**Kick-off: gait-training exoskeleton with parking stand**

Rehabilitation clinics want an untethered exoskeleton with driven hips and knees, for adults who carry their own weight but walk poorly. We plan 50 a year, at a factory cost of at most $15,000 with the stand.

**Wearer:** up to 80 kg. Hip to knee 350-410 mm, knee to ankle 330-390 mm. Pelvis width must adjust by 110 mm in total, hip depth by 45 mm and back height by 100 mm, all without tools.

**Joints:** each drive gives 18 N m rated, 30 N m peak and 190 deg/s. Hip 90° flexion and 20° extension, knee 95°, free ankle 15° each way. With the leg straight out, a drive must briefly lift 1 kg of the wearer's weight at the foot. The frame takes 100 N sideways at the foot. With power off, the wearer can still move the legs. Joint effort is measured to 2.5 N m.

**Robot:** at most 22 kg, with handles for the therapist. Supply 25.2 V, 300 W, and 40 minutes at full power.

**Fits:** our 210 x 124 x 8 mm tablet, and our 29.4 V charger with its 5.5 x 2.1 mm plug.

**Parking:** upright and unaided on a wheeled stand that passes a 750 mm door.

**Safety:** the stop button cuts all motor power despite any single switching fault, while the controller stays on. IEC 60601-1 and IEC 80601-2-78 apply.

**Use:** indoors. Leg pads come off for washing.

We have machining, sheet-metal and assembly shops, and regular suppliers for castings, mouldings, printed parts, gears, heat treatment, coatings, textiles, springs and circuit boards.

# The design

**What the leg has to carry**

The wearer stands on his own feet, so the drives never hold his weight. They swing a leg. I estimate 2.3 kg for the thigh with its knee drive, 0.9 kg for the shank and 0.6 kg for the foot. Held straight out at full length, these ask about 18 N m of the hip, and 1 kg at the foot adds 9 N m. The 27 N m is inside the 30 N m peak but above the rated 18 N m, so this is a short lift only.

The sideways 100 N is harder on the frame. At the longest setting the sole lies 420 + 400 + 101 = 921 mm below the hip, which makes 92 N m there. I could add a sideways hinge at the hip, but it is one more joint that someone must control, for a wearer who already balances poorly. I leave it out, and the frame takes the moment.

**A flat drive, used four times**

A motor in line with the joint, with its reducer stacked on it, would stand far out from the leg. I lay the train flat along the limb instead. The motor is a flat brushless one, 43 mm across and 27 mm long, giving 0.128 N m at 4,860 rpm. It needs 150 to 1: 0.128 x 150 x 0.94 = 18 N m, and 4,860 / 150 = 32.4 rpm, or 194 deg/s.

Two spur stages would need about 12 to 1 each. On a 14-tooth pinion of module 0.8, that is a last wheel 137 mm across. Three stages of 5, 5 and 6 bring it down to 68 mm, inside a case 74 mm wide. A strain-wave set would be smaller, but four of them weigh on the cost aim, and they turn back less freely. Spur gears can be driven backwards, so I fit no brake. All four joints use the same train, which gives 200 sets a year. The gears are hobbed from 16MnCr5 and case-hardened.

To measure effort I weigh strain gauges against a spring. Gauges need their own amplifiers and do nothing for a blow. I put a milled 42CrMo4 spring between the last gear and the output, at 15 N m a degree, and read its twist as the difference between the motor's encoder and the joint's. Play in the three meshes adds up to 0.13° at the joint, which reads as 2 N m. Pins on the spring's hub take the torque over at 4.2° of twist.

The output shaft runs in two 16002 bearings, 37.5 mm apart. The side load puts 92 / 0.0375 = 2.45 kN on each, against a static rating of about 2.85 kN. With the last gear's push at 30 N m the outer one nears 2.8 kN, so the test may call for larger ones. The link that leaves the drive is 24 x 6 mm. At its first M5 hole 18.5 mm of width remains, and 100 N x 863 mm over 111 mm³ gives 777 MPa. The drive's peak of 30 N m bends the link on edge, over 569 mm³, and adds 53 MPa. Mild steel would bend, and P20 plate, sold tempered to a yield of about 850 MPa, would have almost nothing in hand. A link that bends can bring the wearer down. A thicker one would set each drive further out, so I cut it from 42CrMo4 plate, hardened and tempered to 42 HRC before it is milled, with a yield of about 1,200 MPa.

Gear case and joint plate are milled from 6061, each with all its bearing seats in one set-up, because the seats set the gear centres. A hardened 6 mm pin stops extension. In flexion the link lands on a flat of the case at 110.7°, past the working limits of 105° at the hip and 110° at the knee.

**A frame that changes size**

Round telescoping tubes would need a key against turning, and would have to pass the drive. I use a forked bar of 7075-T6 that straddles a rib on the next plate. Its legs are 12 x 12 mm. At the latch notches, where the stop pin's groove thins them too, the side load gives up to about 210 MPa, against roughly 500 MPa of yield. A sprung lever drops a pin into notches 10 mm apart, giving 340-420 mm at the thigh and 320-400 mm at the shank.

Two independent slides at the pelvis could be set unequally and put the leg axes off the wearer's hips. Two racks on one pinion keep them even, with 61.5 mm of travel a side, and one knob clamps them. Each hip hangs on a solid 28 x 22 mm rail with six depth settings 11 mm apart. The back slides on a flat spine through 121 mm, also in steps of 11 mm.

The ankle turns on a 12 mm shoulder screw in a PTFE-lined bush. If 80 kg stands on the front edge of the foot plate, 785 N x 62 mm = 49 N m, or 2.4 kN on a stop pin 20 mm from the axis. Over a 3.7 mm lever this bends the 6 mm pin with about 425 MPa, so it too is a hardened one.

Covers are sintered in PA12 and painted. Moulding would give a better surface, but even an $8,000 mould spread over 150 robots adds $53 to each cover, and most covers come in left and right. In the cuffs a 4 mm aluminium band carries the push to a milled saddle, and the ABS shell only spreads it.

**Parking, power and service**

The stand is welded from box tube and sheet, and powder-coated. The spine's foot stands in a tray on its post. The robot's weight lies ahead of the tray, and I estimate 13 N m of forward lean. A hook over the tray's 62 mm rear flange takes that as about 260 N at hook and heel, and lets go when the robot is lifted.

The backpack holds a bought 25.2 V, 9 Ah pack, the boards and the tablet. Four motors at full rating would draw 4 x 24 V x 3.2 A = 307 W, besides the electronics, so the controller has to hold the sum to 300 W. Two relays in series feed the motors, each with its own contact of the stop button, so one welded relay can't keep the drives alive. The controller has its own fused branch. A resistor takes what the motors feed back when the battery is full.

One 6 mm bus cable a side loops from beam to hip. A second runs on to the knee, where a bight takes up the 81 mm of thigh travel. A shroud keeps it off the motor's turning bell.

Pelvis and backpack are built first. Each leg is built aside, starting with its drives: bearings and pins into the plate, then shafts, case, encoder and driver board. Bars, feet, cables, covers and cuffs follow. The legs are hung on the pelvis, and belt and harness go on last. For service the pads peel off, each cuff comes away with two screws, and the covers lift off outward with the leg still on the robot.

**Against the memo**

- **Torque and speed:** not shown. 18 N m rests on a guessed efficiency of 0.94, and 194 deg/s on 24 V, which a low battery won't hold; both must be measured warm, or a stronger motor fitted. The 30 N m peak is to be tested, and with it the 1 kg lift, which needs 27 N m.
- **Joint ranges:** met, at 105° and 25°, 110°, and 20° each way. Straps touch other pieces near the ends of the hip and width ranges, and the waist pad rides up on the thigh cuff when the wearer sits; it must be cut back if it presses.
- **Leg lengths, hip depth, back height:** met without tools, with 55 mm of depth and 121 mm of height.
- **Pelvis width:** 110 mm isn't shown. The frame gives 123 mm, but with the hips 40 mm further in on each side the cuffs' pads would meet after 38 mm, and cuffs small enough for the rest would not go round an adult's thigh. So the rack bars are each 40 mm longer, which moves the range outward and gives 38 + 80 = 118 mm; belt, lumbar pad and stand are 80 mm wider to suit. But the doubled thigh straps lie outside the pads: as drawn they touch after 97 mm, pulled flat after 112 mm. Unless a fitting shows 110 mm, each rack bar must grow by 7 mm more.
- **Side load:** to be tested. By calculation the link sees 777 + 53 = 830 MPa with the drive's peak torque on top, against a yield of about 1,200 MPa.
- **Wearer of 80 kg:** to be tested. The ankle stop holds by calculation, at 425 MPa against over 1,000 MPa. With all the weight on its front edge a 3 mm foot plate would see 190 MPa, which is about its yield, so the plate is 5 mm thick: 785 N x 40 mm over 442 mm³ gives 71 MPa.
- **Effort to 2.5 N m:** 2 N m by calculation from play alone, to be tested once gear run-out and encoder errors are added. So is the drag with power off.
- **Mass:** 20 kg estimated, to be weighed.
- **Power and session:** 227 Wh at 300 W gives 45 minutes with a new pack, but 40 take 200 Wh, so one that has lost 12% misses. It must be larger, or replaced by then. The controller's 300 W limit is to be tested.
- **Tablet, charger, handles, washable pads:** met, with a 210.8 x 124.8 x 8 mm nest, a 5.5 x 2.1 mm socket, two handles, and pads on hook and loop.
- **Door:** met, at 726 mm with the castors swung out.
- **Parking upright:** missed for long legs. The deck lies 817 mm below the hips, which leaves 716 mm for thigh and shank, not 800 mm. The post must be 84 mm taller, and parking is then to be tested.
- **Stop circuit and both standards:** the circuit is laid out for one fault; all to be tested.
- **Cost:** not costed; it must be priced before release. The common drive, spur gears and mould-free covers serve it; the spring's long milling time works against it.

One more weakness: the foot plate ends behind the ball of the foot, so toe-off must be timed from the other heel's strike and the joint angles.

design.py (build123d, millimetres) builds the pieces and their assembly, and ends with product, the parts list, where each made piece names the folder of its shop programs. Its other words: bodies: what moves as one, the first standing still; joins: how the copies of a body hold; joints: a tree, each at 0 in the pose drawn; stops: copies that meet at the end of a range; couples: gears, screws, belts and cables; springs: their two ends; cables: drawn only; order: each copy with the way it comes from, and how far; show: about six seconds of the product at work; slings: cloth or cord fast to two bodies; yearly: how many are made in a year; spec: the ratings, loads, sizes and flows of such a product; drives: what moves each axis; tools: tool points with their payload; tolerances: datums, sizes and fits that matter, by piece. Part 1 of 5:

FILE: design.py
"""Angel Legs M20-B: a gait-training exoskeleton with driven hips and knees, parked on its stand."""

import contextlib
import functools
import math
from bisect import bisect
from itertools import accumulate

from build123d import *


# Leg pieces are drawn with the joint on the origin, X fore and aft, Y up the limb and Z outward.
# Trunk pieces are drawn midway between the hips, X across, Y rearward and Z up, unless they are flat.
LEFT, RIGHT = 1, -1
SIDES = {LEFT: "left", RIGHT: "right"}
UP, DOWN, PLUS_X, MINUS_X, PLUS_Y, MINUS_Y = (0, 0, 1), (0, 0, -1), (1, 0, 0), (-1, 0, 0), (0, 1, 0), (0, -1, 0)
PITCH = {2: 0.4, 2.5: 0.45, 3: 0.5, 4: 0.7, 5: 0.8, 6: 1, 8: 1.25, 10: 1.5}
CLEAR = {2.5: 2.9, 3: 3.4, 4: 4.5, 5: 5.5, 6: 6.6}
COUNTERBORE = {3: 6.2, 4: 8, 5: 10, 6: 11}
LEAD = 0.4  # lead-in of seats and journals
PLAY = 0.1  # slides
SECOND_TIGHT, FIRST_TIGHT = 0.02, 0.016  # wheels on their shafts
END_FLOAT = 0.1  # of each gear shaft between its bearings
PRESS_HOLE, SLIP_HOLE = {3: 2.99, 4: 3.99, 5: 4.98, 6: 5.98}, {3: 3.02, 4: 4.02, 5: 5.05}  # for m6 dowels
HARD_PRESS_HOLE = {4: 3.99, 5: 4.99}  # ground, in hardened steel
SEAT_TIGHT = {"16002": 0.02, "626": 0.015, "684": 0.006, "683": 0.006}  # N7, and K7 for the miniature bearings
TAPPING_PILOT = 2.3
CORNER_R = 3.5  # left by a 6 mm cutter


def both(*spots):
    """The spots and their mirror images across X."""
    return [(side * x, *rest) for x, *rest in spots for side in (1, -1)]


def circle(diameter, count, first=0):
    return [(diameter / 2 * math.cos(a), diameter / 2 * math.sin(a)) for a in (math.radians(first + 360 * k / count) for k in range(count))]


def settings(travel, step):
    """The whole steps within a slide's travel."""
    return range(step * math.ceil(travel[0] / step), travel[1] + 1, step)


# Skeleton
HIP_Z, THIGH, SHANK = 918, 360, 350
KNEE_Z, ANKLE_Z = HIP_Z - THIGH, HIP_Z - THIGH - SHANK
HIP_X, LEG_X = 241, 248  # outer faces of the hip plate, and of the knee and ankle plates
HIP_FLEX, HIP_EXTEND, KNEE_FLEX, ANKLE_SWING = 105, 25, 110, 20
THIGH_TRAVEL, SHANK_TRAVEL, LENGTH_STEP = (-21, 60), (-31, 50), 10
WIDTH_TRAVEL, DEPTH_TRAVEL, BACK_TRAVEL, INDEX_STEP = 61.5, (-33, 22), (-110, 11), 11

# Stand
TUBE, TUBE_WALL, TUBE_R = 50, 2, 3
RAIL_X, RAIL_Z, RAIL_FRONT, RAIL_LENGTH = 288, 96, -116, 592
CROSS_Y, CROSS_WIDTH, CROSS_LENGTH = 175, 100, 2 * RAIL_X - TUBE
POST_Y, POST_LENGTH = 154, 777
VENT_D, POST_VENT = 5, 30 - POST_LENGTH / 2
DECK_T, DECK_LIP, DECK_FRONT = 2, 26, -114
TRAY_T, TRAY_HALF, TRAY_FRONT, TRAY_REAR, TRAY_RIM, TRAY_HORN = 4, 53, 100, 184, 25, (42, 110)
TRAY_Z, TRAY_PLAY = RAIL_Z + TUBE + POST_LENGTH, 0.6
TRAY_BACK, HOOK_HALF, HOOK_T, HOOK_DEPTH, HOOK_PLAY = 62, 26, 9, 20, 0.4  # the rear flange, and the shoe's hook over it
CASTOR_SPACING, CASTOR_D, CASTOR_TRAIL, RIVET_NUT_D, RIVET_NUT_FLANGE = 540, 80, 26, 13, 1.5
CASTOR_DROP = RAIL_Z - RIVET_NUT_FLANGE - CASTOR_D / 2

# Gear train, 150 : 1, greased, as (module, teeth, shift)
MOTOR_PINION, FIRST_WHEEL = (0.5, 18, 0), (0.5, 90, 0)
FIRST_PINION, SECOND_WHEEL = (0.6, 17, 0), (0.6, 85, 0)
SECOND_PINION, OUTPUT_GEAR = (0.8, 14, 0.3), (0.8, 84, -0.3)
WIDTH_PINION = (1.5, 18, 0)
BACKLASH = 0.04  # of the module, on each wheel
SECOND_Y = OUTPUT_GEAR[0] * (OUTPUT_GEAR[1] + SECOND_PINION[1]) / 2
FIRST_Y = SECOND_Y + SECOND_WHEEL[0] * (SECOND_WHEEL[1] + FIRST_PINION[1]) / 2
MOTOR_Y = FIRST_Y + FIRST_WHEEL[0] * (FIRST_WHEEL[1] + MOTOR_PINION[1]) / 2

# Drive, layer by layer from the plate's outer face
BEARINGS = {"16002": (15, 20.4, 32, 8), "626": (6, 10.2, 19, 6), "684": (4, 5.6, 9, 4), "683": (3, 4.3, 7, 3)}  # bore, inner ring, outside, width
WELL = -6  # floor of the plate's gear well
SECOND_WHEEL_Z, FIRST_WHEEL_Z, MOTOR_PINION_Z = (-5.5, -0.5), (0.6, 4), (0.3, 4.3)
LINK_Z, LINK_T, LINK_HALF, HUB_R, LINK_END, LINK_PLAY = 1.3, 6, 12, 17, -83, 0.25
LINK_SCREWS, LINK_DOWELS = [(0, -58), (0, -75)], [(6, -53), (-6, -78)]
FLANGE_Z, ARM_SPRING_Z, HUB_SCREW_Z, GEAR_Z, BUSH_LENGTH = LINK_Z + LINK_T, (9, 15.8), 13.4, (16.3, 23), 7
SPIGOT, BUSH_D, HUB_HOLES = 17, 19, circle(25, 6)
HUB_DOWELS, HUB_SCREWS = HUB_HOLES[::3], HUB_HOLES[1::3] + HUB_HOLES[2::3]
SPRING_R, SPRING_HUB_R, SPRING_EYE_R, SPRING_EYE_Y, SPRING_SPOKE, SPRING_LEG, SPRING_GAP = 33, 16.2, 27.8, 2.3, 5.6, 4.4, 3.2
SPRING_DROP = 0.6  # of each arm's crown, which so passes the second pinion on its way in
SPRING_FOOT, SPRING_FOOT_ANGLES = 7.5, (74, 106)
SPRING_FOOT_R = SPRING_HUB_R + SPRING_GAP + SPRING_FOOT / 2
FOOT_PINS = [spot for angle in SPRING_FOOT_ANGLES for spot in circle(2 * SPRING_FOOT_R, 2, angle)]
LUG_R, LUG_ANGLE, LUG_D, LUG_PIN, LUG_WINDOW = 22, 43, 9, 5, 8.2  # the pins meet their windows at 4.2 degrees of twist
LUG_PINS = circle(2 * LUG_R, 2, LUG_ANGLE)
SHIELD_T, SHIELD_GAP = 1, 0.3
CASE_R, CASE_NECK, CASE_FOOT, CASE_END = 37, 26.5, 44, 122.5
CASE_CEILING, MOTOR_Z, SKIRT_Z, HOOD_CEILING, HOOD_Z, SECOND_BOSS_Z, BOSS_Z = 4.5, 8.5, FLANGE_Z + SHIELD_GAP, 23.5, 25, 30.5, 33
CASE_SCREWS, CASE_DOWELS = both((32, 32.5), (21, 117)), [(32, 40), (-21.5, 109)]
MOTOR_D, MOTOR_LENGTH, MOTOR_PILOT, MOTOR_SCREWS = 43, 27, 16, circle(22, 3, 90)
DRIVER_Z, DRIVER_SIZE, DRIVER_Y, DRIVER_HOLES = BOSS_Z, (56, 54), 46, both((19, -23), (19, 23))
DRIVER_SCREWS = [(x, y + DRIVER_Y) for x, y in DRIVER_HOLES]
# Mouths of the driver's sockets, from its middle: bus and foot lead open to the rear, the others to the front
BUS_SOCKETS, FOOT_SOCKET, PHASE_SOCKET, HALL_SOCKET, ENCODER_SOCKET = [(11, 5.7), (11, -5.7)], (27, -15.3), (-15, 15.3), (-27, 1), (-27, -12)
PLUG_LENGTH, SOCKET_PEG = 8, 4.6  # Micro-Fit 3.0: how far a plug stands out of the mouth, and the peg behind it
ENCODER_SCREWS, BOARD_T = both((21.5, 0)), 1.6
STOP_PIN, STOP_PIN_R, STOP_MARGIN = 6, 33, 1.5
FLEX_STOP, LINK_SLOT_RISE = KNEE_FLEX + 0.7, 45  # the link lands on the gear case before the covers meet

# Hip, knee and ankle plates
HIP_PLATE_T, HIP_PLATE_R, HIP_PLATE_TOP = 13.5, 39.5, 155
KNEE_PLATE_T, PLATE_HALF, FLOOR_T, KNEE_SLOPE = 15, 41, 6, (64, 106)
KNEE_RIM = [(30, 4), (55, 4), (107.5, 11.5)]
INNER_PAD_T, INNER_PAD_R = 2.5, 20.6  # the two rounds on the inner face, over the bearings
HIP_COVER_SCREWS, KNEE_COVER_SCREWS, KNEE_NOSE_SCREW, ANKLE_COVER_SCREWS = both((34.5, 60), (34.5, 96)), both((8, 155)), (36.3, 22), both((14, 62))

# Length slides: a forked bar in a guide
BAR_T, BAR_HALF, FORK_HALF, FORK_REACH = 12, 39, 27, 110
GUIDE, CAP_START, CAP_T, CAP_SCREWS = (125, 175), 108, 4, both((19, 142), (19, 167))
CAP_Z = BAR_T + PLAY
CAP_TOP = CAP_Z + CAP_T
STOP_X, STOP_Y = 31.5, 153
CAP_HALF, CAP_FACE_SCREWS, ANKLE_FACE_SCREW = 43.3, [(138, 7), (150, 7)], (96, -2.8)  # screws as (Y, Z)
LEVER_X, PIVOT_Y, NOSE_Y, LEVER_T, LEVER_SWING = 38, 143, 167, 4, 9
LEVER_Z = CAP_TOP + 0.2
SPRING_Y, SPRING_BOSS, SPRING_FLOOR, SPRING_D = 130, (26.5, 125, 135), 10, 4.5
LEVER_HEEL = LEVER_X + (SPRING_BOSS[0] - LEVER_X) * math.cos(math.radians(LEVER_SWING)) + (PIVOT_Y - SPRING_BOSS[1]) * math.sin(math.radians(LEVER_SWING))
SPRING_SEAT = 31.5
HEAD_HALF, HEAD_Z, KNOB_Z, HEAD_CAP_D, HEAD_CAP_AT = 22, 14, 9, 32, (0, -66.5)
THIGH_BAR = dict(length=THIGH, travel=THIGH_TRAVEL, head=(-48, -86), back=-16, seat=HIP_X + LINK_Z - LEG_X, knob=-69, cuff=-103, cover=-137)
SHANK_BAR = dict(length=SHANK, travel=SHANK_TRAVEL, head=(-48, -92), back=-12, seat=LINK_Z, knob=-84, cuff=-108, cover=-132)
BAR_COVER_X, STRIP_SCREWS, STRIP = 14, (-104, -158), (8, -97, -165, 1.5)

# Limb covers: rows of (Y, height of the crown)
WALL, COVER_HALF, COVER_RIM, LATCH_RIM, COVER_SLANT, SLIDE_GAP = 2, 41, BAR_T + 0.2, 22.4, 20, 0.6
HIP_COVER = dict(rows=((-41, 28), (-21, 35), (7, 45), (52, 51), (91, 46), (112, 40.5), (123, 38.5)), base=0.2, ends=(41, 16), n=5.5)
KNEE_COVER = dict(rows=((-41, 30), (-22, 48), (12, 62.5), (65, 71), (100, 71), (130, 71)), base=0.2, ends=(41, 0), n=4.5)
THIGH_COVER = dict(rows=((-245, 71), (-110, 71), (-84, 68.5), (-70, 63), (-57, 53), (-47, 32)), base=COVER_RIM, ends=(0, 55), n=4)
SHANK_COVER = dict(rows=((-280, 70), (-110, 70), (-90, 69.5), (-75, 66), (-60, 56), (-46, 33)), base=COVER_RIM, ends=(0, 55), n=4)
ANKLE_COVER = dict(rows=((-14, 52), (-5, 60), (20, 64), (50, 68.5), (85, 69)), base=11.7, ends=(26, 0), n=4.5)
THIGH_HEM, SHANK_HEM, KNEE_SHOULDER, ANKLE_SHOULDER = -233, -266, 101, 51  # at the crown
HOOD_PROFILE = [(27, 112), (25, 124), (18.5, 140, 20), (-5, 171, 12), (-44, 171), (-44, 166), (-13.5, 166), (-13.5, 108), (0.2, 108), (0.2, 112)]
HOOD_HALF, PANEL_T = 38, 1.2
SHROUD_BORE, SHROUD_T, SHROUD_Z, SHROUD_WINDOW = MOTOR_D + 3, 1.5, MOTOR_Z + 5, (77, 40)  # round the knee's motor; its window reaches to (Y, Z)

# Cable ways
BUS_CABLE, FOOT_LEAD, CABLE_NOTCH, BUS_HOLE, LEAD_HOLE = 6, 3, 8, 13, 6  # each hole passes its cable's plug
HIP_WINDOW, KNEE_OUTLET, ANKLE_OUTLET = (COVER_HALF - 1, DRIVER_Y, 36), (COVER_HALF, 70, 17), (0, -13.7, 24)
CLIP_T, CLIP_REACH, CLIP_HALF = 1.2, 11, 5
PACK_OUTLET, BEAM_INLET, BEAM_CABLE_Z, TABLET_LEAD_Z, JACK_HOLE = (56, 40), 128, -28, 572, 8.2

# Cuffs: bracket, saddle, and the layers round the leg; a strap is (length folded back, height); its root lies as far behind the saddle as its buckle lies before it
BRACKET_SIZE, BRACKET_SCREWS, SADDLE_SCREWS, KNEE_BRACKET_Y = (82, 30, 12), both((20, 0)), [(0, 6), (0, -6)], 131
BRACKET_PLATE_SCREWS, SADDLE_FACE_SCREWS = (-10, 0, 10), [(7, -11), (-7, -11)]
STITCH_SINK = 0.3  # what is stitched to a curved pad is drawn into it
FOLD_R, FOLD_EASE, FOLD_FLAT, FOLD_GAP, LOOP_WIRE = 2.25, 8, 1.6, 0.2, 3  # webbing doubled round a bar
PAD_T, SHELL_T, WEB_T, STRAP = 5, 2, 1.5, 38
CUFF_BAND_T, CUFF_BAND_HALF, CUFF_BAND_END, CUFF_BAND_REACH = 4, 20, 15, 70  # under the pad: half its height at the saddle and at its ends, and its least angle
STRAP_HEM, BUCKLE_FOOT, CLAMP_SINK = 14, 1.2, 0.5
UPPER_CUFF = dict(r=87, x=140, z=-103, seat=LEG_X, saddle=45, strap=(220, -26), buckle=76, tab=-2,
                  pad=[(-205, -72, 10), (-100, -68), (0, -54, 60), (70, -66, 80), (116, -64, 22), (116, 6, 26), (50, 34, 90), (0, 48, 60), (-60, 38, 90), (-130, 2, 90), (-205, -2, 10)],
                  shell=[(-116, -60, 16), (0, -46, 60), (70, -58, 70), (108, -56, 20), (108, 0, 24), (50, 26, 90), (0, 40, 50), (-60, 30, 90), (-116, 0, 16)])
LOWER_CUFF = dict(r=81, x=141, z=KNEE_BRACKET_Y - THIGH, seat=LEG_X - FLOOR_T, saddle=42, strap=(200, 4), buckle=48, tab=-12,
                  pad=[(-215, -36, 10), (-160, -22, 60), (-70, -22, 60), (-20, -40, 40), (84, -40, 20), (84, 44, 24), (-20, 44, 40), (-70, 36, 60), (-215, 32, 10)],
                  shell=[(-100, -17, 10), (-70, -17, 40), (-20, -33, 30), (74, -33, 16), (74, 36, 20), (-20, 36, 30), (-100, 28, 10)])
SHANK_CUFF = dict(r=66, x=160, z=SHANK_BAR["cuff"] - THIGH, seat=LEG_X, saddle=36, strap=(150, -28), buckle=44, tab=-12,
                  pad=[(-150, -70, 20), (-50, -74, 25), (-10, -40, 20), (22, -48, 20), (50, -106, 26), (140, -106, 32), (166, -30, 30), (166, 44, 18), (50, 46, 30), (0, 28, 30), (-50, 36, 30), (-150, 36, 20)],
                  shell=[(-132, -62, 16), (-54, -66, 20), (-12, -32, 20), (26, -40, 20), (54, -98, 22), (134, -98, 28), (150, -30, 30), (150, 34, 14), (52, 37, 30), (0, 21, 30), (-50, 28, 30), (-132, 28, 16)])
BINDING, SEAM = 6, 0.4  # width of the edge tape, and the gap where its ends meet

# Ankle and foot
ARM_Z, ARM_HALF, ARM_TOP, ARM_END, ANKLE_STOP_R = (-24, -7.2), 22, 29, -58, 20
ARM_HEAD_Z, ARM_FLARE = -33, (-24, -11)
ANKLE_PIN_D, ANKLE_PIN_LENGTH, ANKLE_PIN_SEAT, ANKLE_THREAD, ANKLE_BUSH_D = 12, 20, 2.6, (10, 16), 14  # ISO 7379
ANKLE_BUSH_LENGTH, ANKLE_FLANGE = 17, (20, 1)  # the bush floats 0.4 on the shoulder, and 0.1 at the least
ANKLE_PIN_Z = ANKLE_PIN_SEAT - FLOOR_T
FOOT_SCREWS, FOOT_SCREW_Z, SOLE_Y, FOOT_PLATE_T, OUTSOLE_T = (-14, 14), -18.5, -90, 5, 6
FOOT_DOWELS, STIFFENER_T, STIFFENER_LENGTH, STIFFENER_SCREWS = (-7.5, 7.5), 5, 118, [*both((14, 50)), (0, 108)]
FOOT_HALF, FOOT_INNER, FOOT_OUTER, FOOT_FLANGE = 62, -147, -21, 30
FOOT_CENTRE, FOOT_RIVET, RIVET_HOLE = (FOOT_INNER + FOOT_OUTER) / 2, (34, 16), 4.2  # rivets: fore and aft of the ankle, and over the plate
FOOT_BOARD_Y, FOOT_BOARD_SIZE, FOOT_BOARD_Z, FOOT_BOARD_SCREWS, FOOT_LID_SCREWS = -37, (28, 28), -13, [(-8, -47), (8, -27)], both((18.5, -37))
FOOT_LID_INLET, SOLE_LEAD_WELL = -39, -50

# Pelvis, heights above the hips
BEAM_Z, BEAM_Y, BEAM_HALF, BEAM_HEIGHT, BEAM_DEPTH, LID_T, LID_HALF = 130, 146, 138, 92, 21, 4, 102
RACK_T, RACK_HALF, RACK_OVERLAP, RACK_TEETH, RACK_STEPS = 16, 36, 12, 18, (80, 138)
RIB_END, RIB_Y, RIB_HEIGHT = 100, (21, 28), 4
KNOB_X, KNOB_STUD = 124, 18
SPINE_SCREWS, LID_SCREWS = both((34, 41), (34, -41)), both((64, 41), (64, -41), (92, 41), (92, -41))
DEPTH_RAIL_T, DEPTH_RAIL_HALF, DEPTH_RAIL_FRONT, DEPTH_FOOT, DEPTH_SCREWS, DEPTH_DOWELS = 22, 14, -78, (18, 34), (24, -24), (11, -11)
RAIL_NOSE, NOSE_T, BELT_SCREW_Y, BELT_SCREWS, BELT_CLAMP = -59, 10, -71, (7.5, -7.5), (12, 27, 2)  # where the waist belt is screwed on
DEPTH_RAIL_X = HIP_X - HIP_PLATE_T
CARRIAGE_HALF, CARRIAGE_BOTTOM, CARRIAGE_T, CARRIAGE_SCREWS, PLUNGER_X, PLUNGER_WALL = 35, 104, 29.5, both((28, 110), (28, 150)), 213, 15
CARRIAGE_DOWELS = both((19, 150))
CARRIAGE_FACE_SCREW = (154.5, -23)  # (Y, Z)
SPINE_HALF, SPINE_Y, SPINE_T, SPINE_Z, SPINE_FOOT_SCREWS = 45, 128, 14, (12, 470), both((36, 58))
SEAT_Z = TRAY_Z + TRAY_T - HIP_Z
BEAM_COVER_SIZE, BEAM_COVER_Y, BEAM_COVER_SCREWS = (336, 99), 186, both((78, 41), (78, -41))

# Backpack, heights above the hips
BACK_CARRIAGE_Z, BACK_CARRIAGE_Y, BACK_PLATE_T, BACK_PLUNGER, BACK_STOP_Z = (318, 480), 151, 3, (136.5, 328), 400
BACK_CARRIAGE_HALF = SPINE_HALF + PLUNGER_WALL
BACK_PLATE_SCREWS, PACK_SCREWS = both((52.5, 352), (52.5, 410), (52.5, 472)), both((52.5, 380), (52.5, 435))
PACK_HALF, PACK_Z, PACK_R, PACK_SPLIT, PACK_REAR, PACK_WALL = 106, (313, 637), 38, 176, 236, 2.5
SHELL_SCREWS, BEZEL_SCREWS = both((92, 604), (92, 366)), both((78, 582), (78, 350))
HANDLE_Z, HANDLE_BAR, HANDLE_BAR_Y, HANDLE_BAR_HALF, HANDLE_BAR_X = (458, 340), (20, 12), 157, 152, 36
HANDLE_X, HANDLE_SECTION, HANDLE_R, HANDLE_BEND, GRIP_Y, GRIP_Z, GRIP_T = 176, 30, 11, 18, 328, (425, 304), 3
HANDLE_Y = HANDLE_BAR_Y + HANDLE_BAR[1] / 2
HANDLE_SCREW_X, HANDLE_SEAM = 142, 35
HANDLE_HOLES = [(HANDLE_X - 3, 8, 20), (HANDLE_X, 92, 35), (HANDLE_X, 135, 48)]  # under the lower arm: X, how far back, how far down
BATTERY_SIZE, BATTERY_Z, TABLET_SIZE, TABLET_Z, SCREEN = (132, 38, 134), 420, (124, 8, 210), 462, (108, 172)
BEZEL_HALF, BEZEL_Z, BEZEL_T = 92, (330, 602), 12
STOP_BUTTON_AT, POWER_BUTTON_AT = (-54, 207), (-24, 207)
BOARD_Y = 161
CONTROL_BOARD_Z, CONTROL_BOARD_SIZE, CONTROL_SCREWS = 530, (80, 70), both((35, 30), (35, -30))
POWER_BOARD_X, POWER_BOARD_Z, POWER_BOARD_SIZE, POWER_SCREWS = 25, 400, (110, 84), both((50, 37), (50, -37))  # off centre, to leave 70 for the battery's plug
# The power board's sockets, from its middle; the battery's is its mouth, at the edge
BATTERY_SOCKET, BATTERY_PLUG, LEG_SOCKETS = (-POWER_BOARD_SIZE[0] / 2, 12), 22, [(x - POWER_BOARD_X, y) for x, y in both((14, -32))]
CONTROL_SOCKET, SWITCH_SOCKET, STOP_SOCKET, CHARGE_SOCKET, BRAKE_SOCKET = (3, 35), (22, 35), (36, 35), (49, 20), (8, -36)
BRAKE_RESISTOR_X, BATTERY_WINDOW = -12, (-60, 28, 372, 470)

# Harness
BACK_PAD_Y, FOAM_T, BELT_T, WEBBING = SPINE_Y - BACK_PLATE_T, 5, 4, 25
LUMBAR_Y, WAIST_Z, WAIST_Y, CHEST_X, CHEST_Y, CHEST_Z = 106.5, 106, -114, 92, -21, 398
HARNESS_X, SLIDER_X = 103, 114
SACRAL_T, SACRAL_HALF, SACRAL_Z = 15, 46, (14, 78)
# Where the straps are clamped to the rear of the back plate, as (X, Z)
CHEST_CLAMPS, RETURN_CLAMP, SHOULDER_CLAMP, STRAP_CLAMP_T = [(67, CHEST_Z - 16), (67, CHEST_Z + 16)], (58, 295), (80.5, 522), 4
PLATE_EAR_Z = 542


# ---------------------------------------------------------------- Sketch and hole features


def fillet_runs(corners, closed=True):
    """Lines (start, end) and arcs (start, middle, end) through corners (x, y) or (x, y, radius)."""
    points, turns = [Vector(*c[:2]) for c in corners], []
    for k, (corner, here) in enumerate(zip(corners, points)):
        if len(corner) < 3 or not closed and k in (0, len(points) - 1):
            turns.append((here,))
            continue
        back, on = (points[k - 1] - here).normalized(), (points[(k + 1) % len(points)] - here).normalized()
        half, radius = math.radians(back.get_angle(on)) / 2, corner[2]
        reach = radius / math.tan(half)
        turns.append((here + back * reach, here + (back + on).normalized() * (radius / math.sin(half) - radius), here + on * reach))
    runs = []
    for k, turn in enumerate(turns):
        if len(turn) == 3:
            runs.append(turn)
        following = turns[(k + 1) % len(turns)][0]
        if (closed or k < len(turns) - 1) and (following - turn[-1]).length > 1e-6:
            runs.append((turn[-1], following))
    return runs


def edges_of(runs):
    return [Edge.make_line(*run) if len(run) == 2 else Edge.make_three_point_arc(*run) for run in runs]


def outline(corners, mode=Mode.ADD):
    """A polygon with rounded corners in the open sketch."""
    add(Face(Wire(edges_of(fillet_runs(corners)))), mode=mode)


def symmetric(half):
    """Corners of an outline from those of its +X half, bottom to top."""
    return [*half, *((-x, *rest) for x, *rest in reversed(half) if x)]


def rectangle(x0, x1, y0, y1, radius=None):
    return [(x, y, radius) if radius else (x, y) for x, y in ((x0, y0), (x1, y0), (x1, y1), (x0, y1))]


def layer(corners, z0, z1, mode=Mode.ADD, plane=Plane.XY):
    """Extrudes an outline between two heights over a plane."""
    with BuildSketch(plane.offset(z0), mode=Mode.PRIVATE) as sketch:
        outline(corners)
    extrude(sketch.sketch, amount=z1 - z0, dir=plane.z_dir, mode=mode)


def rounds(spots, diameter, z0, z1, mode=Mode.ADD, plane=Plane.XY):
    """Round bosses or wells between two heights over a plane."""
    with BuildSketch(plane.offset(z0), mode=Mode.PRIVATE) as sketch:
        with Locations(*spots):
            Circle(diameter / 2)
    extrude(sketch.sketch, amount=z1 - z0, dir=plane.z_dir, mode=mode)


def slots(spots, length, width, z0, z1, mode=Mode.SUBTRACT, plane=Plane.XY, rotation=0):
    """Round-ended slots between two heights over a plane."""
    with BuildSketch(plane.offset(z0), mode=Mode.PRIVATE) as sketch:
        with Locations(*spots):
            SlotOverall(length, width, rotation=rotation)
    extrude(sketch.sketch, amount=z1 - z0, dir=plane.z_dir, mode=mode)


def turned(profile, mode=Mode.ADD):
    """Revolves (radius, z) corners about Z."""
    with BuildSketch(Plane.XZ, mode=Mode.PRIVATE) as sketch:
        outline(profile)
    revolve(sketch.sketch, Axis.Z, mode=mode)


def on(spots, z):
    return [(x, y, z) for x, y in spots]


def bore(points, face, *steps, lead=0):
    """Stepped holes into a face that looks along `face`: steps of (diameter, depth), and a 45 degree lead-in."""
    profile, top = [(0, 0)], 0
    for diameter, depth in steps:
        profile += [(diameter / 2 + lead, 0), (diameter / 2, -lead)] if lead and not top else [(diameter / 2, -top)]
        profile.append((diameter / 2, -depth))
        top = depth
    section = Face(Wire.make_polygon([(r, 0, z) for r, z in [*profile, (0, -top)]]))
    drill = Solid.revolve(section, 360, Axis.Z)
    add([Plane(origin=point, z_dir=face).location * drill for point in points], mode=Mode.SUBTRACT)


def tapped(points, face, size, depth, blind=False):
    """Tapped holes; the core hole of a blind one goes three pitches on."""
    bore(points, face, (size, depth), *([(size - PITCH[size], depth + 3 * PITCH[size])] if blind else []))


def counterbored(points, face, size, sunk, through):
    bore(points, face, (COUNTERBORE[size], sunk), (CLEAR[size], through))


def countersunk(points, face, size, through):
    """For ISO 10642 heads, 2.24 d across."""
    bore(points, face, (CLEAR[size], through), lead=(2.24 * size - CLEAR[size]) / 2)


def shaft_profile(steps, lead=0.3):
    """(radius, z) corners of a shaft from (diameter, z from, z to) steps; each step that stands proud has a lead-in."""
    corners = [(0, steps[0][1])]
    for k, (diameter, z0, z1) in enumerate(steps):
        r = diameter / 2
        corners += [(r - lead, z0), (r, z0 + lead)] if k == 0 or diameter > steps[k - 1][0] and z1 - z0 > 3 * lead else [(r, z0)]
        corners += [(r, z1 - lead), (r - lead, z1)] if k == len(steps) - 1 or diameter > steps[k + 1][0] and z1 - z0 > 3 * lead else [(r, z1)]
    return [*corners, (0, steps[-1][2])]


def tip_diameter(gear):
    module, count, shift = gear
    return module * (count + 2 + 2 * shift)


def cut_teeth(gear, z0, z1):
    """Cuts the gaps of a 20 degree involute gear out of its blank; a tooth stands on +X."""
    module, count, shift = gear
    pressure, pitch = math.radians(20), module * count / 2
    base, root, tip = pitch * math.cos(pressure), pitch - module * (1.25 - shift), tip_diameter(gear) / 2 + 0.05
    involute = lambda angle: math.tan(angle) - angle
    half = lambda r: (math.pi / 2 + 2 * shift * math.tan(pressure) - BACKLASH) / count + involute(pressure) - involute(math.acos(min(base / r, 1)))
    polar = lambda r, angle: Vector(r * math.cos(angle), r * math.sin(angle), z0)
    foot, step = max(base, root), 2 * math.pi / count
    rising, falling = ([polar(r, at + way * half(r)) for r in (root, foot, (foot + tip) / 2, tip)] for at, way in ((0, 1), (step, -1)))
    runs = [rising[1:], falling[1:], (rising[3], polar(tip + module / 4, step / 2), falling[3]), (rising[0], falling[0]), *([rising[:2], falling[:2]] if foot > root else [])]
    gap = Solid.extrude(Face(Wire(edges_of(runs))), (0, 0, z1 - z0))
    with PolarLocations(0, count):
        add(gap, mode=Mode.SUBTRACT)


def handed(part, side):
    """The part as drawn for the left side, or its mirror image for the right."""
    with BuildPart() as piece:
        add(part if side == LEFT else part.mirror(Plane.YZ))
    return piece.part


# ---------------------------------------------------------------- Lofted covers


def arch(y, half, crown, base, n, skirt=0):
    """A cover's section at y: half a superellipse of fullness n over the base, with straight sides `skirt` further down."""
    turns = [k * math.pi / 400 for k in range(401)]
    fine = [Vector(half * math.copysign(abs(math.cos(t)) ** (2 / n), math.cos(t)), y, base + (crown - base) * (math.sin(t) ** (2 / n) if 0 < k < 400 else 0)) for k, t in enumerate(turns)]
    run = [0, *accumulate((b - a).length for a, b in zip(fine, fine[1:]))]
    spots = [(bisect(run, s := run[-1] * k / 16) - 1, s) for k in range(1, 16)]
    points = [fine[0], *(fine[i] + (fine[i + 1] - fine[i]) * ((s - run[i]) / (run[i + 1] - run[i])) for i, s in spots), fine[-1]]
    curve = Edge.make_spline(points, [Vector(0, 0, way * run[-1] / 16) for way in (1, -1)], parameters=list(range(17)), scale=False)
    foot = [fine[-1], *([fine[-1] - Vector(0, 0, skirt), fine[0] - Vector(0, 0, skirt)] if skirt else []), fine[0]]
    return Wire([curve, *(Edge.make_line(a, b) for a, b in zip(foot, foot[1:]))])


def crown_at(rows, y):
    """The crown's height at y, on a curve through the rows that never overshoots them."""
    rates = [(b[1] - a[1]) / (b[0] - a[0]) for a, b in zip(rows, rows[1:])]
    slopes = [rates[0], *(2 * p * q / (p + q) if p * q > 0 else 0 for p, q in zip(rates, rates[1:])), rates[-1]]
    k = min(max(bisect([row[0] for row in rows], y) - 1, 0), len(rows) - 2)
    step = rows[k + 1][0] - rows[k][0]
    t = (y - rows[k][0]) / step
    return (1 + 2 * t) * (1 - t) ** 2 * rows[k][1] + t * (1 - t) ** 2 * step * slopes[k] + t * t * (3 - 2 * t) * rows[k + 1][1] + t * t * (t - 1) * step * slopes[k + 1]


@functools.cache
def pod(rows, base, ends, n, wall=0):
    """A cover's body, lofted along Y; each end is rounded in plan over its depth, or open. With wall: the room inside."""
    first, last = rows[0][0], rows[-1][0]
    y0, y1 = first + (wall if ends[0] else -bool(wall)), last - (wall if ends[1] else -bool(wall))
    fine = []
    for k in range(601):
        y = y0 + (y1 - y0) * (1 - math.cos(math.pi * k / 600)) / 2
        beyond = max((first + ends[0] - y) / (ends[0] - wall) if ends[0] else 0, (y - last + ends[1]) / (ends[1] - wall) if ends[1] else 0, 0)
        width = math.sqrt(max(1 - beyond**2, 0))
        slope = crown_at(rows, y + 0.5) - crown_at(rows, y - 0.5)
        height = (crown_at(rows, y) - wall * math.hypot(1, slope) - base) * (1 - 0.4 * (1 - width) ** 4)
        if width > 0.14:
            fine.append(Vector(y, (COVER_HALF - wall) * width, base + height))
    run = [0, *accumulate((b - a).length for a, b in zip(fine, fine[1:]))]
    stations = [fine[min(bisect(run, run[-1] * k / 29), len(fine) - 1) if k else 0] for k in range(30)]
    return Solid.make_loft([arch(y, half, crown, base, n, skirt=2 * bool(wall)) for y, half, crown in stations])


# ---------------------------------------------------------------- Pads, straps and rolled shells


class Band:
    """A flat blank bent along a course in XY. Its outline is in (s, Z), s running along the middle of its thickness.
    runs: (length, turn in degrees, anticlockwise) one after the other from start, where it points along heading."""

    def __init__(self, start, heading, runs, thickness, corners=None, holes=(), window=None):
        self.start, self.heading, self.runs, self.thickness = Vector(*start), heading, runs, thickness
        self.corners, self.holes, self.window = corners, holes, window
        self.length = sum(length for length, _ in runs)

    @classmethod
    def through(cls, course, thickness):
        """Along corners (x, y, radius)."""
        runs, pieces = [], fillet_runs(course, closed=False)
        for piece in pieces:
            if len(piece) == 2:
                runs.append(((piece[1] - piece[0]).length, 0))
            else:
                a, b = piece[1] - piece[0], piece[2] - piece[1]
                turn = 2 * math.atan2(a.cross(b).Z, a.dot(b))
                runs.append(((piece[2] - piece[0]).length * turn / 2 / math.sin(turn / 2), math.degrees(turn)))
        way = pieces[0][1] - pieces[0][0]
        return cls(course[0][:2], math.degrees(math.atan2(way.Y, way.X)), runs, thickness)

    @classmethod
    def ring(cls, radius, thickness, corners, holes=(), window=None):
        """Round the origin; corners and holes are (degrees from +X, Z, radius or diameter)."""
        first, last = min(c[0] for c in corners), max(c[0] for c in corners)
        flat = lambda spots: [(math.radians(angle - first) * radius, *rest) for angle, *rest in spots]
        start = (radius * math.cos(math.radians(first)), radius * math.sin(math.radians(first)))
        return cls(start, first + 90, [(math.radians(last - first) * radius, last - first)], thickness, flat(corners), flat(holes), window)

    def cut_to(self, corners, holes=(), window=None):
        return Band(self.start, self.heading, self.runs, self.thickness, corners, holes, window)

    def strip(self, width, z=0, radius=None, holes=()):
        return self.cut_to(rectangle(0, self.length, z - width / 2, z + width / 2, radius), holes)

    def doubled(self, way, back):
        """The course folded round a bar at its straight end, to the left (1) or the right (-1), and laid back on itself."""
        lift, span = self.thickness + FOLD_GAP, FOLD_R + FOLD_EASE
        over = math.acos((lift + FOLD_EASE - FOLD_R) / math.hypot(span, FOLD_FLAT)) - math.atan2(FOLD_FLAT, span)
        fold = [((math.pi + over) * FOLD_R, way * (180 + math.degrees(over))), (FOLD_FLAT, 0), (over * FOLD_EASE, -way * math.degrees(over))]
        tail = self.beside(self.length - back, self.length - span * math.sin(over) - FOLD_FLAT * math.cos(over), -way * lift, self.thickness)
        return Band(self.start, self.heading, [*self.runs, *fold, *((length, -turn) for length, turn in reversed(tail.runs))], self.thickness)

    def handed(self, side):
        return self if side == LEFT else self.flipped()

    def flipped(self):
        """Its mirror image in Z."""
        flip = lambda spots: spots and [(s, -z, *rest) for s, z, *rest in spots]
        return Band(self.start, self.heading, self.runs, self.thickness, flip(self.corners), flip(self.holes), self.window)

    def pose(self, s):
        """Place and heading of the course at s."""
        here, heading = self.start, math.radians(self.heading)
        for k, (length, turn) in enumerate(self.runs):
            part = s if k == len(self.runs) - 1 else min(s, length)
            angle = math.radians(turn) * part / length
            chord = part * math.sin(angle / 2) / (angle / 2) if angle else part
            here, heading, s = here + Vector(math.cos(heading + angle / 2), math.sin(heading + angle / 2)) * chord, heading + angle, s - part
        return here, heading

    def reaches(self, y):
        """The s at which a falling course comes down to y."""
        return next(k / 2 for k in range(2 * round(self.length)) if self.pose(k / 2)[0].Y <= y)

    def point(self, s, z, right=0):
        here, heading = self.pose(s)
        return here + Vector(right * math.sin(heading), -right * math.cos(heading), z)

    def face(self, s, z, right):
        """A place `right` to the right of the course: X along the course, Z away from it."""
        heading = self.pose(s)[1]
        return Plane(origin=self.point(s, z, right), x_dir=(math.cos(heading), math.sin(heading), 0), z_dir=self.point(s, z, right) - self.point(s, z)).location

    def beside(self, s0, s1, right, thickness):
        """The course of a layer that lies `right` to the right of this one, from s0 to s1."""
        runs, at = [], 0
        for length, turn in self.runs:
            share = (min(s1, at + length) - max(s0, at)) / length
            if share > 0:
                runs.append((share * (length + math.radians(turn) * right), share * turn))
            at += length
        return Band(self.point(s0, 0, right), math.degrees(self.pose(s0)[1]), runs, thickness)

    def blank(self):
        """The flat outline, and that of the window which leaves a border of that width."""
        whole = Wire(edges_of(fillet_runs(self.corners)))
        return [whole, *([whole.offset_2d(-self.window)] if self.window else [])]

    def edge_view(self):
        """The band seen along Z, in lines and arcs."""
        stops = [0, *accumulate(length for length, _ in self.runs)]
        runs = [[self.point(s, 0, way * self.thickness / 2) for s in ((s0, (s0 + s1) / 2, s1) if turn else (s0, s1))] for way in (1, -1) for s0, s1, (_, turn) in zip(stops, stops[1:], self.runs)]
        return Face(Wire(edges_of([*runs, *([self.point(s, 0, way * self.thickness / 2) for way in (1, -1)] for s in (0, self.length))])))

    def wrap(self, wire):
        """The solid over a flat outline: ruled faces between the four long edges, closed at both ends."""
        rim = [edge.position_at(k / count) for edge in wire.edges() for count in [24 if edge.geom_type != GeomType.LINE else 1] for k in range(count) for k in (k, k + 1)]
        sides = [(a, b) if a.X < b.X else (b, a) for a, b in zip(rim[::2], rim[1::2]) if abs(a.X - b.X) > 1e-7]
        first, last = min(p.X for p in rim) + 0.01, max(p.X for p in rim) - 0.01
        fine = []
        for k in range(801):
            s = first + (last - first) * (1 - math.cos(math.pi * k / 800)) / 2
            heights = [a.Y + (b.Y - a.Y) * (s - a.X) / (b.X - a.X) for a, b in sides if a.X <= s <= b.X]
            fine.append(Vector(s, min(heights), max(heights)))
        run = [0, *accumulate((b - a).length for a, b in zip(fine, fine[1:]))]
        folded = any(abs(turn) > 90 and length < 10 for length, turn in self.runs)
        count = max(round(run[-1] / (1 if folded else 3)), 12)
        picks = sorted({0, 800, *(bisect(run, run[-1] * k / count) for k in range(1, count))})
        corners = [(1, -1), (2, -1), (2, 1), (1, 1)]
        rails = [[self.point(fine[k].X, tuple(fine[k])[edge], way * self.thickness / 2) for k in picks] for edge, way in corners]
        curves = [Edge.make_spline(rail, parameters=[run[k] for k in picks]) for rail in rails]
        faces = [Face.make_surface_from_curves(curves[k - 1], curves[k]) for k in range(4)]
        solid = Solid(Shell([*faces, *(Face(Wire.make_polygon([rail[k] for rail in rails])) for k in (0, -1))]))
        return solid.fix()

    def border(self, wire):
        """The solid over a tape that follows a rounded outline: four ruled faces along each of its edges."""
        faces, inward = [], math.copysign(self.window, sum((edge @ 0).cross(edge @ 1).Z for edge in wire.order_edges()))
        for edge in wire.order_edges():
            count = max(round(edge.length / 4), 6)
            spots = [(edge @ (k / count), Vector(UP).cross(edge % (k / count))) for k in range(count + 1)]
            rails = [[self.point(*tuple(spot + across * inset)[:2], way * self.thickness / 2) for spot, across in spots] for inset, way in ((0, -1), (inward, -1), (inward, 1), (0, 1))]
            curves = [Edge.make_spline(rail, parameters=list(range(count + 1))) for rail in rails]
            faces += [Face.make_surface_from_curves(curves[k - 1], curves[k]) for k in range(4)]
        return Solid(Shell(faces)).fix()


def make_band(band, steep=False):
    """A pad, strap or shell: cut flat, then bent. One whose outline has steep flanks is trimmed out of the bent sheet."""
    whole = band.blank()[0]
    with BuildPart() as piece:
        bent, heights = any(turn for _, turn in band.runs), sorted({corner[1] for corner in band.corners})
        if bent and len(heights) == 2 and all(len(corner) == 2 for corner in band.corners):
            extrude(Pos(0, 0, heights[0]) * band.edge_view(), amount=heights[1] - heights[0], dir=UP)
        elif band.window:
            add(band.border(whole))
            layer(rectangle(-SEAM / 2, SEAM / 2, 0, 200), -2 * band.thickness, band.thickness, Mode.SUBTRACT, Plane(band.face(band.length / 2, 0, band.thickness / 2)))
        elif steep:
            extrude(Pos(0, 0, heights[0] - 1) * band.edge_view(), amount=heights[-1] - heights[0] + 2, dir=UP)
            add(Band(band.start, band.heading, band.runs, band.thickness + 1).wrap(whole), mode=Mode.INTERSECT)
        elif bent:
            add(band.wrap(whole))
        else:
            layer(band.corners, -band.thickness, 0, plane=Plane(band.face(0, 0, band.thickness / 2)))
        for s, z, diameter in band.holes:
            bore([band.point(s, z, band.thickness)], band.point(s, z, 1) - band.point(s, z), (diameter, 2 * band.thickness))
    return piece.part


# ---------------------------------------------------------------- Stand

ACROSS_Y = Plane(origin=(0, 0, 0), x_dir=(1, 0, 0), z_dir=(0, -1, 0))  # sketches in (X, Z), heights along -Y
ACROSS_X = Plane.YZ  # sketches in (Y, Z), heights along X
SIDE_VIEW = Plane(origin=(0, 0, 0), x_dir=(0, 0, 1), z_dir=(-1, 0, 0))  # sketches in (Z, Y), heights along -X


def box_tube(width, length):
    with BuildPart() as tube:
        with BuildSketch():
            RectangleRounded(width, TUBE, TUBE_R)
            RectangleRounded(width - 2 * TUBE_WALL, TUBE - 2 * TUBE_WALL, TUBE_R - TUBE_WALL, mode=Mode.SUBTRACT)
        extrude(amount=length / 2, both=True)
    return tube.part


def make_stand_rail():
    with BuildPart() as rail:
        add(box_tube(TUBE, RAIL_LENGTH))
        bore([(0, -TUBE / 2, end * CASTOR_SPACING / 2) for end in (1, -1)], MINUS_Y, (RIVET_NUT_D, 2 * TUBE_WALL))
    return rail.part


def make_cross_tube():
    with BuildPart() as tube:
        add(box_tube(CROSS_WIDTH, CROSS_LENGTH))
        bore([(0, -TUBE / 2, 0)], MINUS_Y, (VENT_D, 2 * TUBE_WALL))
    return tube.part


def make_post():
    with BuildPart() as post:
        add(box_tube(TUBE, POST_LENGTH))
        bore([(0, TUBE / 2, POST_VENT)], PLUS_Y, (VENT_D, 2 * TUBE_WALL))
    return post.part


def angle_section(corner, way, leg, height, thickness):
    """Corners of a flange that is bent up at x = corner from a floor that runs `leg` the given way; inner radius of one thickness."""
    inside = corner + way * thickness
    return [(corner, 0, 2 * thickness), (corner + way * leg, 0), (corner + way * leg, thickness), (inside, thickness, thickness), (inside, height), (corner, height)]


DECK_DEPTH = CROSS_Y - CROSS_WIDTH / 2 - DECK_FRONT


def make_deck():
    with BuildPart() as deck:
        layer(angle_section(0, 1, DECK_DEPTH, DECK_LIP, DECK_T), -CROSS_LENGTH / 2, CROSS_LENGTH / 2, plane=ACROSS_X)
    return deck.part


def make_tray():
    """The socket that the robot's spine stands in; the shoe hooks over its rear flange, which keeps the robot from leaning forward."""
    depth, bend = TRAY_REAR - TRAY_FRONT, 2 * TRAY_T
    flat = TRAY_HALF - bend
    with BuildPart() as tray:
        layer(rectangle(-flat, flat, bend, depth - bend), 0, TRAY_T)
        layer(angle_section(0, 1, bend + 1, TRAY_HORN[1], TRAY_T), -TRAY_HORN[0], TRAY_HORN[0], plane=ACROSS_X)
        layer(angle_section(depth, -1, bend + 1, TRAY_BACK, TRAY_T), -TRAY_HORN[0], TRAY_HORN[0], plane=ACROSS_X)
        for side in SIDES:
            layer(angle_section(side * TRAY_HALF, -side, bend + 1, TRAY_RIM, TRAY_T), bend - depth, -bend, plane=ACROSS_Y)
    return tray.part


def make_tube_cap():
    """Ribbed plug for 50 x 50 x 2 tube, with a low pyramid for a face."""
    with BuildPart() as cap:
        layer(rectangle(-25, 25, -25, 25, TUBE_R), 0, 2)
        with BuildSketch(Plane.XY.offset(2)):
            Rectangle(47, 47)
        with BuildSketch(Plane.XY.offset(5)):
            Rectangle(1, 1)
        loft(ruled=True)
        layer(rectangle(-23, 23, -23, 23, 2), -12, 0)  # its ribs, as the tube squeezes them
        layer(rectangle(-21, 21, -21, 21), -12, 0, Mode.SUBTRACT)
    return cap.part


def make_rivet_nut():
    with BuildPart() as nut:
        turned([(5, -RIVET_NUT_FLANGE), (9, -RIVET_NUT_FLANGE), (9, 0), (RIVET_NUT_D / 2, 0), (RIVET_NUT_D / 2, 16), (5, 16)])
    return nut.part


def make_castor_stem():
    with BuildPart() as stem:
        turned(shaft_profile([(12, -30, -5), (24, -5, 0), (10, 0, 15)]))
    return stem.part

AXLE = Plane(origin=(CASTOR_TRAIL, 0, -CASTOR_DROP), x_dir=(1, 0, 0), z_dir=(0, -1, 0))


def make_castor_body():
    with BuildPart() as body:
        turned([(0, -62), (19, -62, 12), (19, -5, 3), (0, -5)])
        rounds([(0, 0)], CASTOR_D - 6, -10, 10, plane=AXLE)
        layer([(0, -6), (46, -10, 4), (52, -32), (0, -40)], -10, 10, plane=ACROSS_Y)
        for z0, z1 in ((10, 30), (-30, -10)):
            rounds([(0, 0)], CASTOR_D + 2, z0, z1, Mode.SUBTRACT, AXLE)
        rounds([(0, 0)], 8.1, -10, 10, Mode.SUBTRACT, AXLE)
        rounds([(0, 0)], 12.1, -30.1, 0, Mode.SUBTRACT)
    return body.part


def make_castor_wheels():
    half = [(4, 10.1), (CASTOR_D / 2, 10.1, 3), (CASTOR_D / 2, 27, 5), (31, 27), (31, 25), (0, 25)]
    with BuildPart() as wheels:
        turned([*((r, -z, *rest) for r, z, *rest in reversed(half)), *half])
    return wheels.part


def make_castor_hub():
    with BuildPart() as hub:
        turned([(0, 25), (31, 25), (31, 27.5), (20, 29, 60), (0, 29)])
    return hub.part


def make_castor_pedal():
    with BuildPart() as pedal:
        layer([(42, -17), (49, -11, 3), (73, -14, 1), (73, -18, 1), (54, -17), (49, -23)], -17, 17, plane=ACROSS_Y)
        for x in range(53, 72, 5):
            layer(rectangle(x, x + 2.5, -15, -3.9 - x / 8), -17, 17, plane=ACROSS_Y)
        rounds([(0, 0)], CASTOR_D + 2, -20, 20, Mode.SUBTRACT, AXLE)
        add(make_castor_body(), mode=Mode.SUBTRACT)
    return pedal.part


# ---------------------------------------------------------------- Series elastic drive, the same at hips and knees


def seat_of(bearing):
    return round(BEARINGS[bearing][2] - SEAT_TIGHT[bearing], 3)


def bearing_seat(spot, z, face, bearing, shoulder, through):
    """A seat as deep as the bearing is wide, and a relief behind it so that the shoulder touches the outer ring only."""
    outside, width = BEARINGS[bearing][2:]
    bore(on([spot], z), face, (seat_of(bearing), width), (outside - 2 * shoulder, through), lead=LEAD)


def stop_pin_spot(angle):
    """Where the extension stop stands if the link may swing by angle from straight down."""
    turn = math.radians(angle + STOP_MARGIN) + math.asin((LINK_HALF + STOP_PIN / 2) / STOP_PIN_R)
    return (STOP_PIN_R * math.sin(turn), -STOP_PIN_R * math.cos(turn))


WELL_R, GEAR_ROOM = tip_diameter(SECOND_WHEEL) / 2 + 0.7, tip_diameter(OUTPUT_GEAR) + 1.7


def drive_seats(thickness, extension):
    """Gear well, bearing seats, dowel and screw holes in a hip or knee plate."""
    with BuildSketch(Plane.XY.offset(-thickness), mode=Mode.PRIVATE) as pads:
        with Locations((0, 0), (0, SECOND_Y)):
            Circle(INNER_PAD_R)
        fillet(pads.vertices().filter_by(lambda v: abs(v.Y - SECOND_Y / 2) < 1), CORNER_R)
    extrude(pads.sketch, amount=-INNER_PAD_T)
    with BuildSketch(Plane.XY.offset(WELL), mode=Mode.PRIVATE) as well:
        Circle(HUB_R + 0.5)
        with Locations((0, SECOND_Y)):
            Circle(WELL_R)
        with Locations((0, FIRST_Y)):
            Circle(7.5)
    extrude(well.sketch, amount=-WELL, mode=Mode.SUBTRACT)
    bearing_seat((0, 0), WELL, UP, "16002", 1.5, thickness + INNER_PAD_T + WELL)
    bearing_seat((0, SECOND_Y), WELL, UP, "626", 2, 7)
    bearing_seat((0, FIRST_Y), WELL, UP, "684", 1, 4.5)
    tapped(on(CASE_SCREWS, 0), UP, 4, thickness)
    bore(on(CASE_DOWELS, 0), UP, (PRESS_HOLE[3], thickness))
    bore(on(both(stop_pin_spot(extension)), 0), UP, (PRESS_HOLE[STOP_PIN], thickness))


def flexion_land(x):
    """The point at x of the face on which the link's flank lands at the end of flexion."""
    slope = math.radians(FLEX_STOP - 90)
    return (x, (LINK_HALF + x * math.sin(slope)) / math.cos(slope))


def make_gear_case():
    tower = DRIVER_SCREWS[-1][1] + 4.5
    with BuildPart() as case:
        layer(symmetric([flexion_land(25), flexion_land(CASE_R), (CASE_R, CASE_FOOT, 3), (CASE_NECK, CASE_FOOT, 3.5), (CASE_NECK, CASE_END, 5)]), 0, MOTOR_Z)
        with BuildSketch(Plane.XY.offset(SKIRT_Z)) as hood:
            Circle(CASE_R)
            outline(symmetric([(23.5, 0), (23.5, tower, 4), (14.5, tower, 4), (14.5, 54, 4)]))
            fillet(hood.vertices().filter_by(lambda v: 20 < v.Y < 40), 3.5)
        extrude(amount=HOOD_Z - SKIRT_Z)
        with BuildSketch(Plane.XY.offset(HOOD_Z)) as boss:
            Circle(BEARINGS["16002"][2] / 2 + 2.5)
            SlotCenterToCenter(2 * ENCODER_SCREWS[0][0], 8)
            fillet(boss.vertices().filter_by(lambda v: 1 < abs(v.X) < ENCODER_SCREWS[0][0] - 1), 3.2)
        extrude(amount=BOSS_Z - HOOD_Z)
        rounds([(0, SECOND_Y)], 25, HOOD_Z, SECOND_BOSS_Z)
        rounds(DRIVER_SCREWS, 7, HOOD_Z, DRIVER_Z)
        # gear rooms
        rounds([(0, 0)], GEAR_ROOM, 0, HOOD_CEILING, Mode.SUBTRACT)
        rounds([(0, SECOND_Y)], 21, 0, HOOD_CEILING, Mode.SUBTRACT)
        rounds([(0, FIRST_Y)], tip_diameter(FIRST_WHEEL) + 1.6, 0, CASE_CEILING, Mode.SUBTRACT)
        rounds([(0, MOTOR_Y)], 31, 0, CASE_CEILING, Mode.SUBTRACT)
        bearing_seat((0, 0), HOOD_CEILING, DOWN, "16002", 1.5, BOSS_Z - HOOD_CEILING)
        bearing_seat((0, SECOND_Y), HOOD_CEILING, DOWN, "626", 2, SECOND_BOSS_Z - HOOD_CEILING)
        bearing_seat((0, FIRST_Y), CASE_CEILING, DOWN, "683", 0.75, MOTOR_Z - CASE_CEILING)
        # motor face: pilot 16, three M3 on 22
        bore([(0, MOTOR_Y, MOTOR_Z)], UP, (MOTOR_PILOT, 1.5), (11, MOTOR_Z - CASE_CEILING), lead=0.3)
        countersunk([(x, y + MOTOR_Y, CASE_CEILING) for x, y in MOTOR_SCREWS], DOWN, 3, MOTOR_Z - CASE_CEILING)
        bore(on(CASE_SCREWS, MOTOR_Z), UP, (CLEAR[4], MOTOR_Z))
        bore(on(CASE_DOWELS, 0), DOWN, (SLIP_HOLE[3], MOTOR_Z), lead=LEAD)
        tapped(on(DRIVER_SCREWS, DRIVER_Z), UP, 2.5, 5, blind=True)
        tapped(on(ENCODER_SCREWS, BOSS_Z), UP, 2.5, BOSS_Z - HOOD_CEILING)
    return case.part


def make_gear_shield():
    """Shuts the gears off from the link's slot: a floor over the well, a ceiling in the hood, and a wall between them. Gaps seal it at shaft and hood."""
    r, ceiling = GEAR_ROOM / 2 - SHIELD_GAP, SKIRT_Z + SHIELD_T
    with BuildPart() as shield:
        with BuildSketch():
            with Locations((0, SECOND_Y)):
                Circle(WELL_R + 2.5)
            Circle(r, mode=Mode.INTERSECT)
            Circle(HUB_R + 3)
        extrude(amount=SHIELD_T)
        with BuildSketch(Plane.XY.offset(SHIELD_T)):
            outline(symmetric([(0, 14), (r, 29), (r, r)]))
            Circle(r, mode=Mode.INTERSECT)
            Circle(HUB_R + 3.5, mode=Mode.SUBTRACT)
        extrude(amount=SKIRT_Z - SHIELD_T)
        rounds([(0, 0)], 2 * r, SKIRT_Z, ceiling)
        bore([(0, 0, ceiling)], UP, (FLANGE_D + 2 * SHIELD_GAP, SHIELD_T), (SPIGOT + 2 * SHIELD_GAP, ceiling))
        bore([(0, SECOND_Y, ceiling)], UP, (tip_diameter(SECOND_PINION) + 1, ceiling))
    return shield.part


MAGNET_D, MAGNET_T, MAGNET_SEAT, HOLDER_SEAT = 6, 2.5, (6.1, 2), (11, 5)
HUB_HOLE, LINK_BORE, FLANGE_D = 4.2, SPIGOT + 0.02, 2 * HUB_R - 1
NOTCH_WIDTH, NOTCH_DEPTH, NOTCH_R = 4.04, 6.5, 0.5  # in the output shaft's flange
LINK_DOWEL_HOLE = 4.03  # for the bar's m6 dowels
MOTOR_SHAFT, MOTOR_FLAT = 4, 1.5  # the flat, from the axis
SECOND_BORE, FIRST_BORE, PINION_PILOT, GLUE_GAP = 8, 6, 3, 0.025
JOURNAL, JOURNAL_LENGTH = BEARINGS["16002"][::3]
OUTER_BEARING_END, HOOD_SHOULDER, CASE_SHOULDER = HOOD_CEILING + JOURNAL_LENGTH, HOOD_CEILING - END_FLOAT, CASE_CEILING - END_FLOAT
OUTPUT_SHAFT = [(JOURNAL, WELL - JOURNAL_LENGTH, WELL), (SPIGOT, WELL, FLANGE_Z), (FLANGE_D, FLANGE_Z, ARM_SPRING_Z[0]), (SPIGOT - 0.04, ARM_SPRING_Z[0], HOOD_SHOULDER), (JOURNAL, HOOD_SHOULDER, OUTER_BEARING_END)]
MAGNET_HOLDER = [(HOLDER_SEAT[0] - 2 * GLUE_GAP, 0, HOLDER_SEAT[1])]
SECOND_PINION_Z, FIRST_PINION_Z = GEAR_Z, (WELL + 0.3, 0)
SECOND_SHAFT = [(6, 2 * WELL, WELL), (SECOND_BORE + SECOND_TIGHT, WELL, SECOND_WHEEL_Z[1]), (9.5, SECOND_WHEEL_Z[1], SECOND_PINION_Z[0]), (tip_diameter(SECOND_PINION), *SECOND_PINION_Z), (8, SECOND_PINION_Z[1], HOOD_SHOULDER), (6, HOOD_SHOULDER, HOOD_CEILING + BEARINGS["626"][3])]
FIRST_SHAFT = [(4, WELL - 4, WELL), (5.4, WELL, FIRST_PINION_Z[0]), (tip_diameter(FIRST_PINION), *FIRST_PINION_Z), (8.4, 0, FIRST_WHEEL_Z[0]), (FIRST_BORE + FIRST_TIGHT, *FIRST_WHEEL_Z), (4.2, FIRST_WHEEL_Z[1], CASE_SHOULDER), (3, CASE_SHOULDER, CASE_CEILING + 3)]


def make_output_shaft():
    """The spigot centres the link. One dowel clocks the shaft in a radial notch of the flange; the other passes clear."""
    with BuildPart() as shaft:
        turned(shaft_profile(OUTPUT_SHAFT))
        bore([(0, 0, OUTER_BEARING_END)], UP, HOLDER_SEAT)
        bore(on(HUB_SCREWS, ARM_SPRING_Z[0]), UP, (HUB_HOLE, ARM_SPRING_Z[0] - FLANGE_Z))
        bore(on(HUB_DOWELS[1:], ARM_SPRING_Z[0]), UP, (CLEAR[4], ARM_SPRING_Z[0] - FLANGE_Z))
        layer(rectangle(FLANGE_D / 2 - NOTCH_DEPTH, FLANGE_D, -NOTCH_WIDTH / 2, NOTCH_WIDTH / 2, NOTCH_R), FLANGE_Z, ARM_SPRING_Z[0], Mode.SUBTRACT)
    return shaft.part


def make_magnet_holder():
    """Brass, so that the steel shaft doesn't short the encoder's magnet."""
    with BuildPart() as holder:
        turned(shaft_profile(MAGNET_HOLDER))
        bore([(0, 0, HOLDER_SEAT[1])], UP, MAGNET_SEAT)
    return holder.part


def make_second_shaft():
    with BuildPart() as shaft:
        turned(shaft_profile(SECOND_SHAFT))
        cut_teeth(SECOND_PINION, *SECOND_PINION_Z)
    return shaft.part


def make_first_shaft():
    with BuildPart() as shaft:
        turned(shaft_profile(FIRST_SHAFT))
        cut_teeth(FIRST_PINION, *FIRST_PINION_Z)
    return shaft.part


def wheel_profile(gear, hole, z0, z1):
    r, tip = hole / 2, tip_diameter(gear) / 2
    return [(r + 0.3, z0), (tip, z0), (tip, z1), (r + 0.3, z1), (r, z1 - 0.3), (r, z0 + 0.3)]


def spur_wheel(gear, hole, z0, z1, windows=None):
    """windows: (pitch circle, diameter) of six holes that lighten it."""
    with BuildPart() as wheel:
        turned(wheel_profile(gear, hole, z0, z1))
        cut_teeth(gear, z0, z1)
        if windows:
            bore(on(circle(windows[0], 6), z1), UP, (windows[1], z1 - z0))
    return wheel.part


SECOND_WINDOWS, FIRST_WINDOWS = (30, 11), (26, 10)
OUTPUT_WINDOW, OUTPUT_WINDOWS = 10, [*circle(42, 2, 142), *circle(42, 2, 182)]


def make_second_wheel():
    return spur_wheel(SECOND_WHEEL, SECOND_BORE, *SECOND_WHEEL_Z, SECOND_WINDOWS)


def make_first_wheel():
    return spur_wheel(FIRST_WHEEL, FIRST_BORE, *FIRST_WHEEL_Z, FIRST_WINDOWS)


def d_bore_sketch():
    with BuildSketch(mode=Mode.PRIVATE) as sketch:
        Circle(MOTOR_SHAFT / 2 + GLUE_GAP)
        outline(rectangle(MOTOR_FLAT + GLUE_GAP, MOTOR_SHAFT, -MOTOR_SHAFT, MOTOR_SHAFT), Mode.SUBTRACT)
    return sketch.sketch


def make_motor_pinion():
    with BuildPart() as pinion:
        add(spur_wheel(MOTOR_PINION, PINION_PILOT, *MOTOR_PINION_Z))
        extrude(Pos(0, 0, MOTOR_PINION_Z[0]) * d_bore_sketch(), amount=MOTOR_PINION_Z[1] - MOTOR_PINION_Z[0], mode=Mode.SUBTRACT)
    return pinion.part
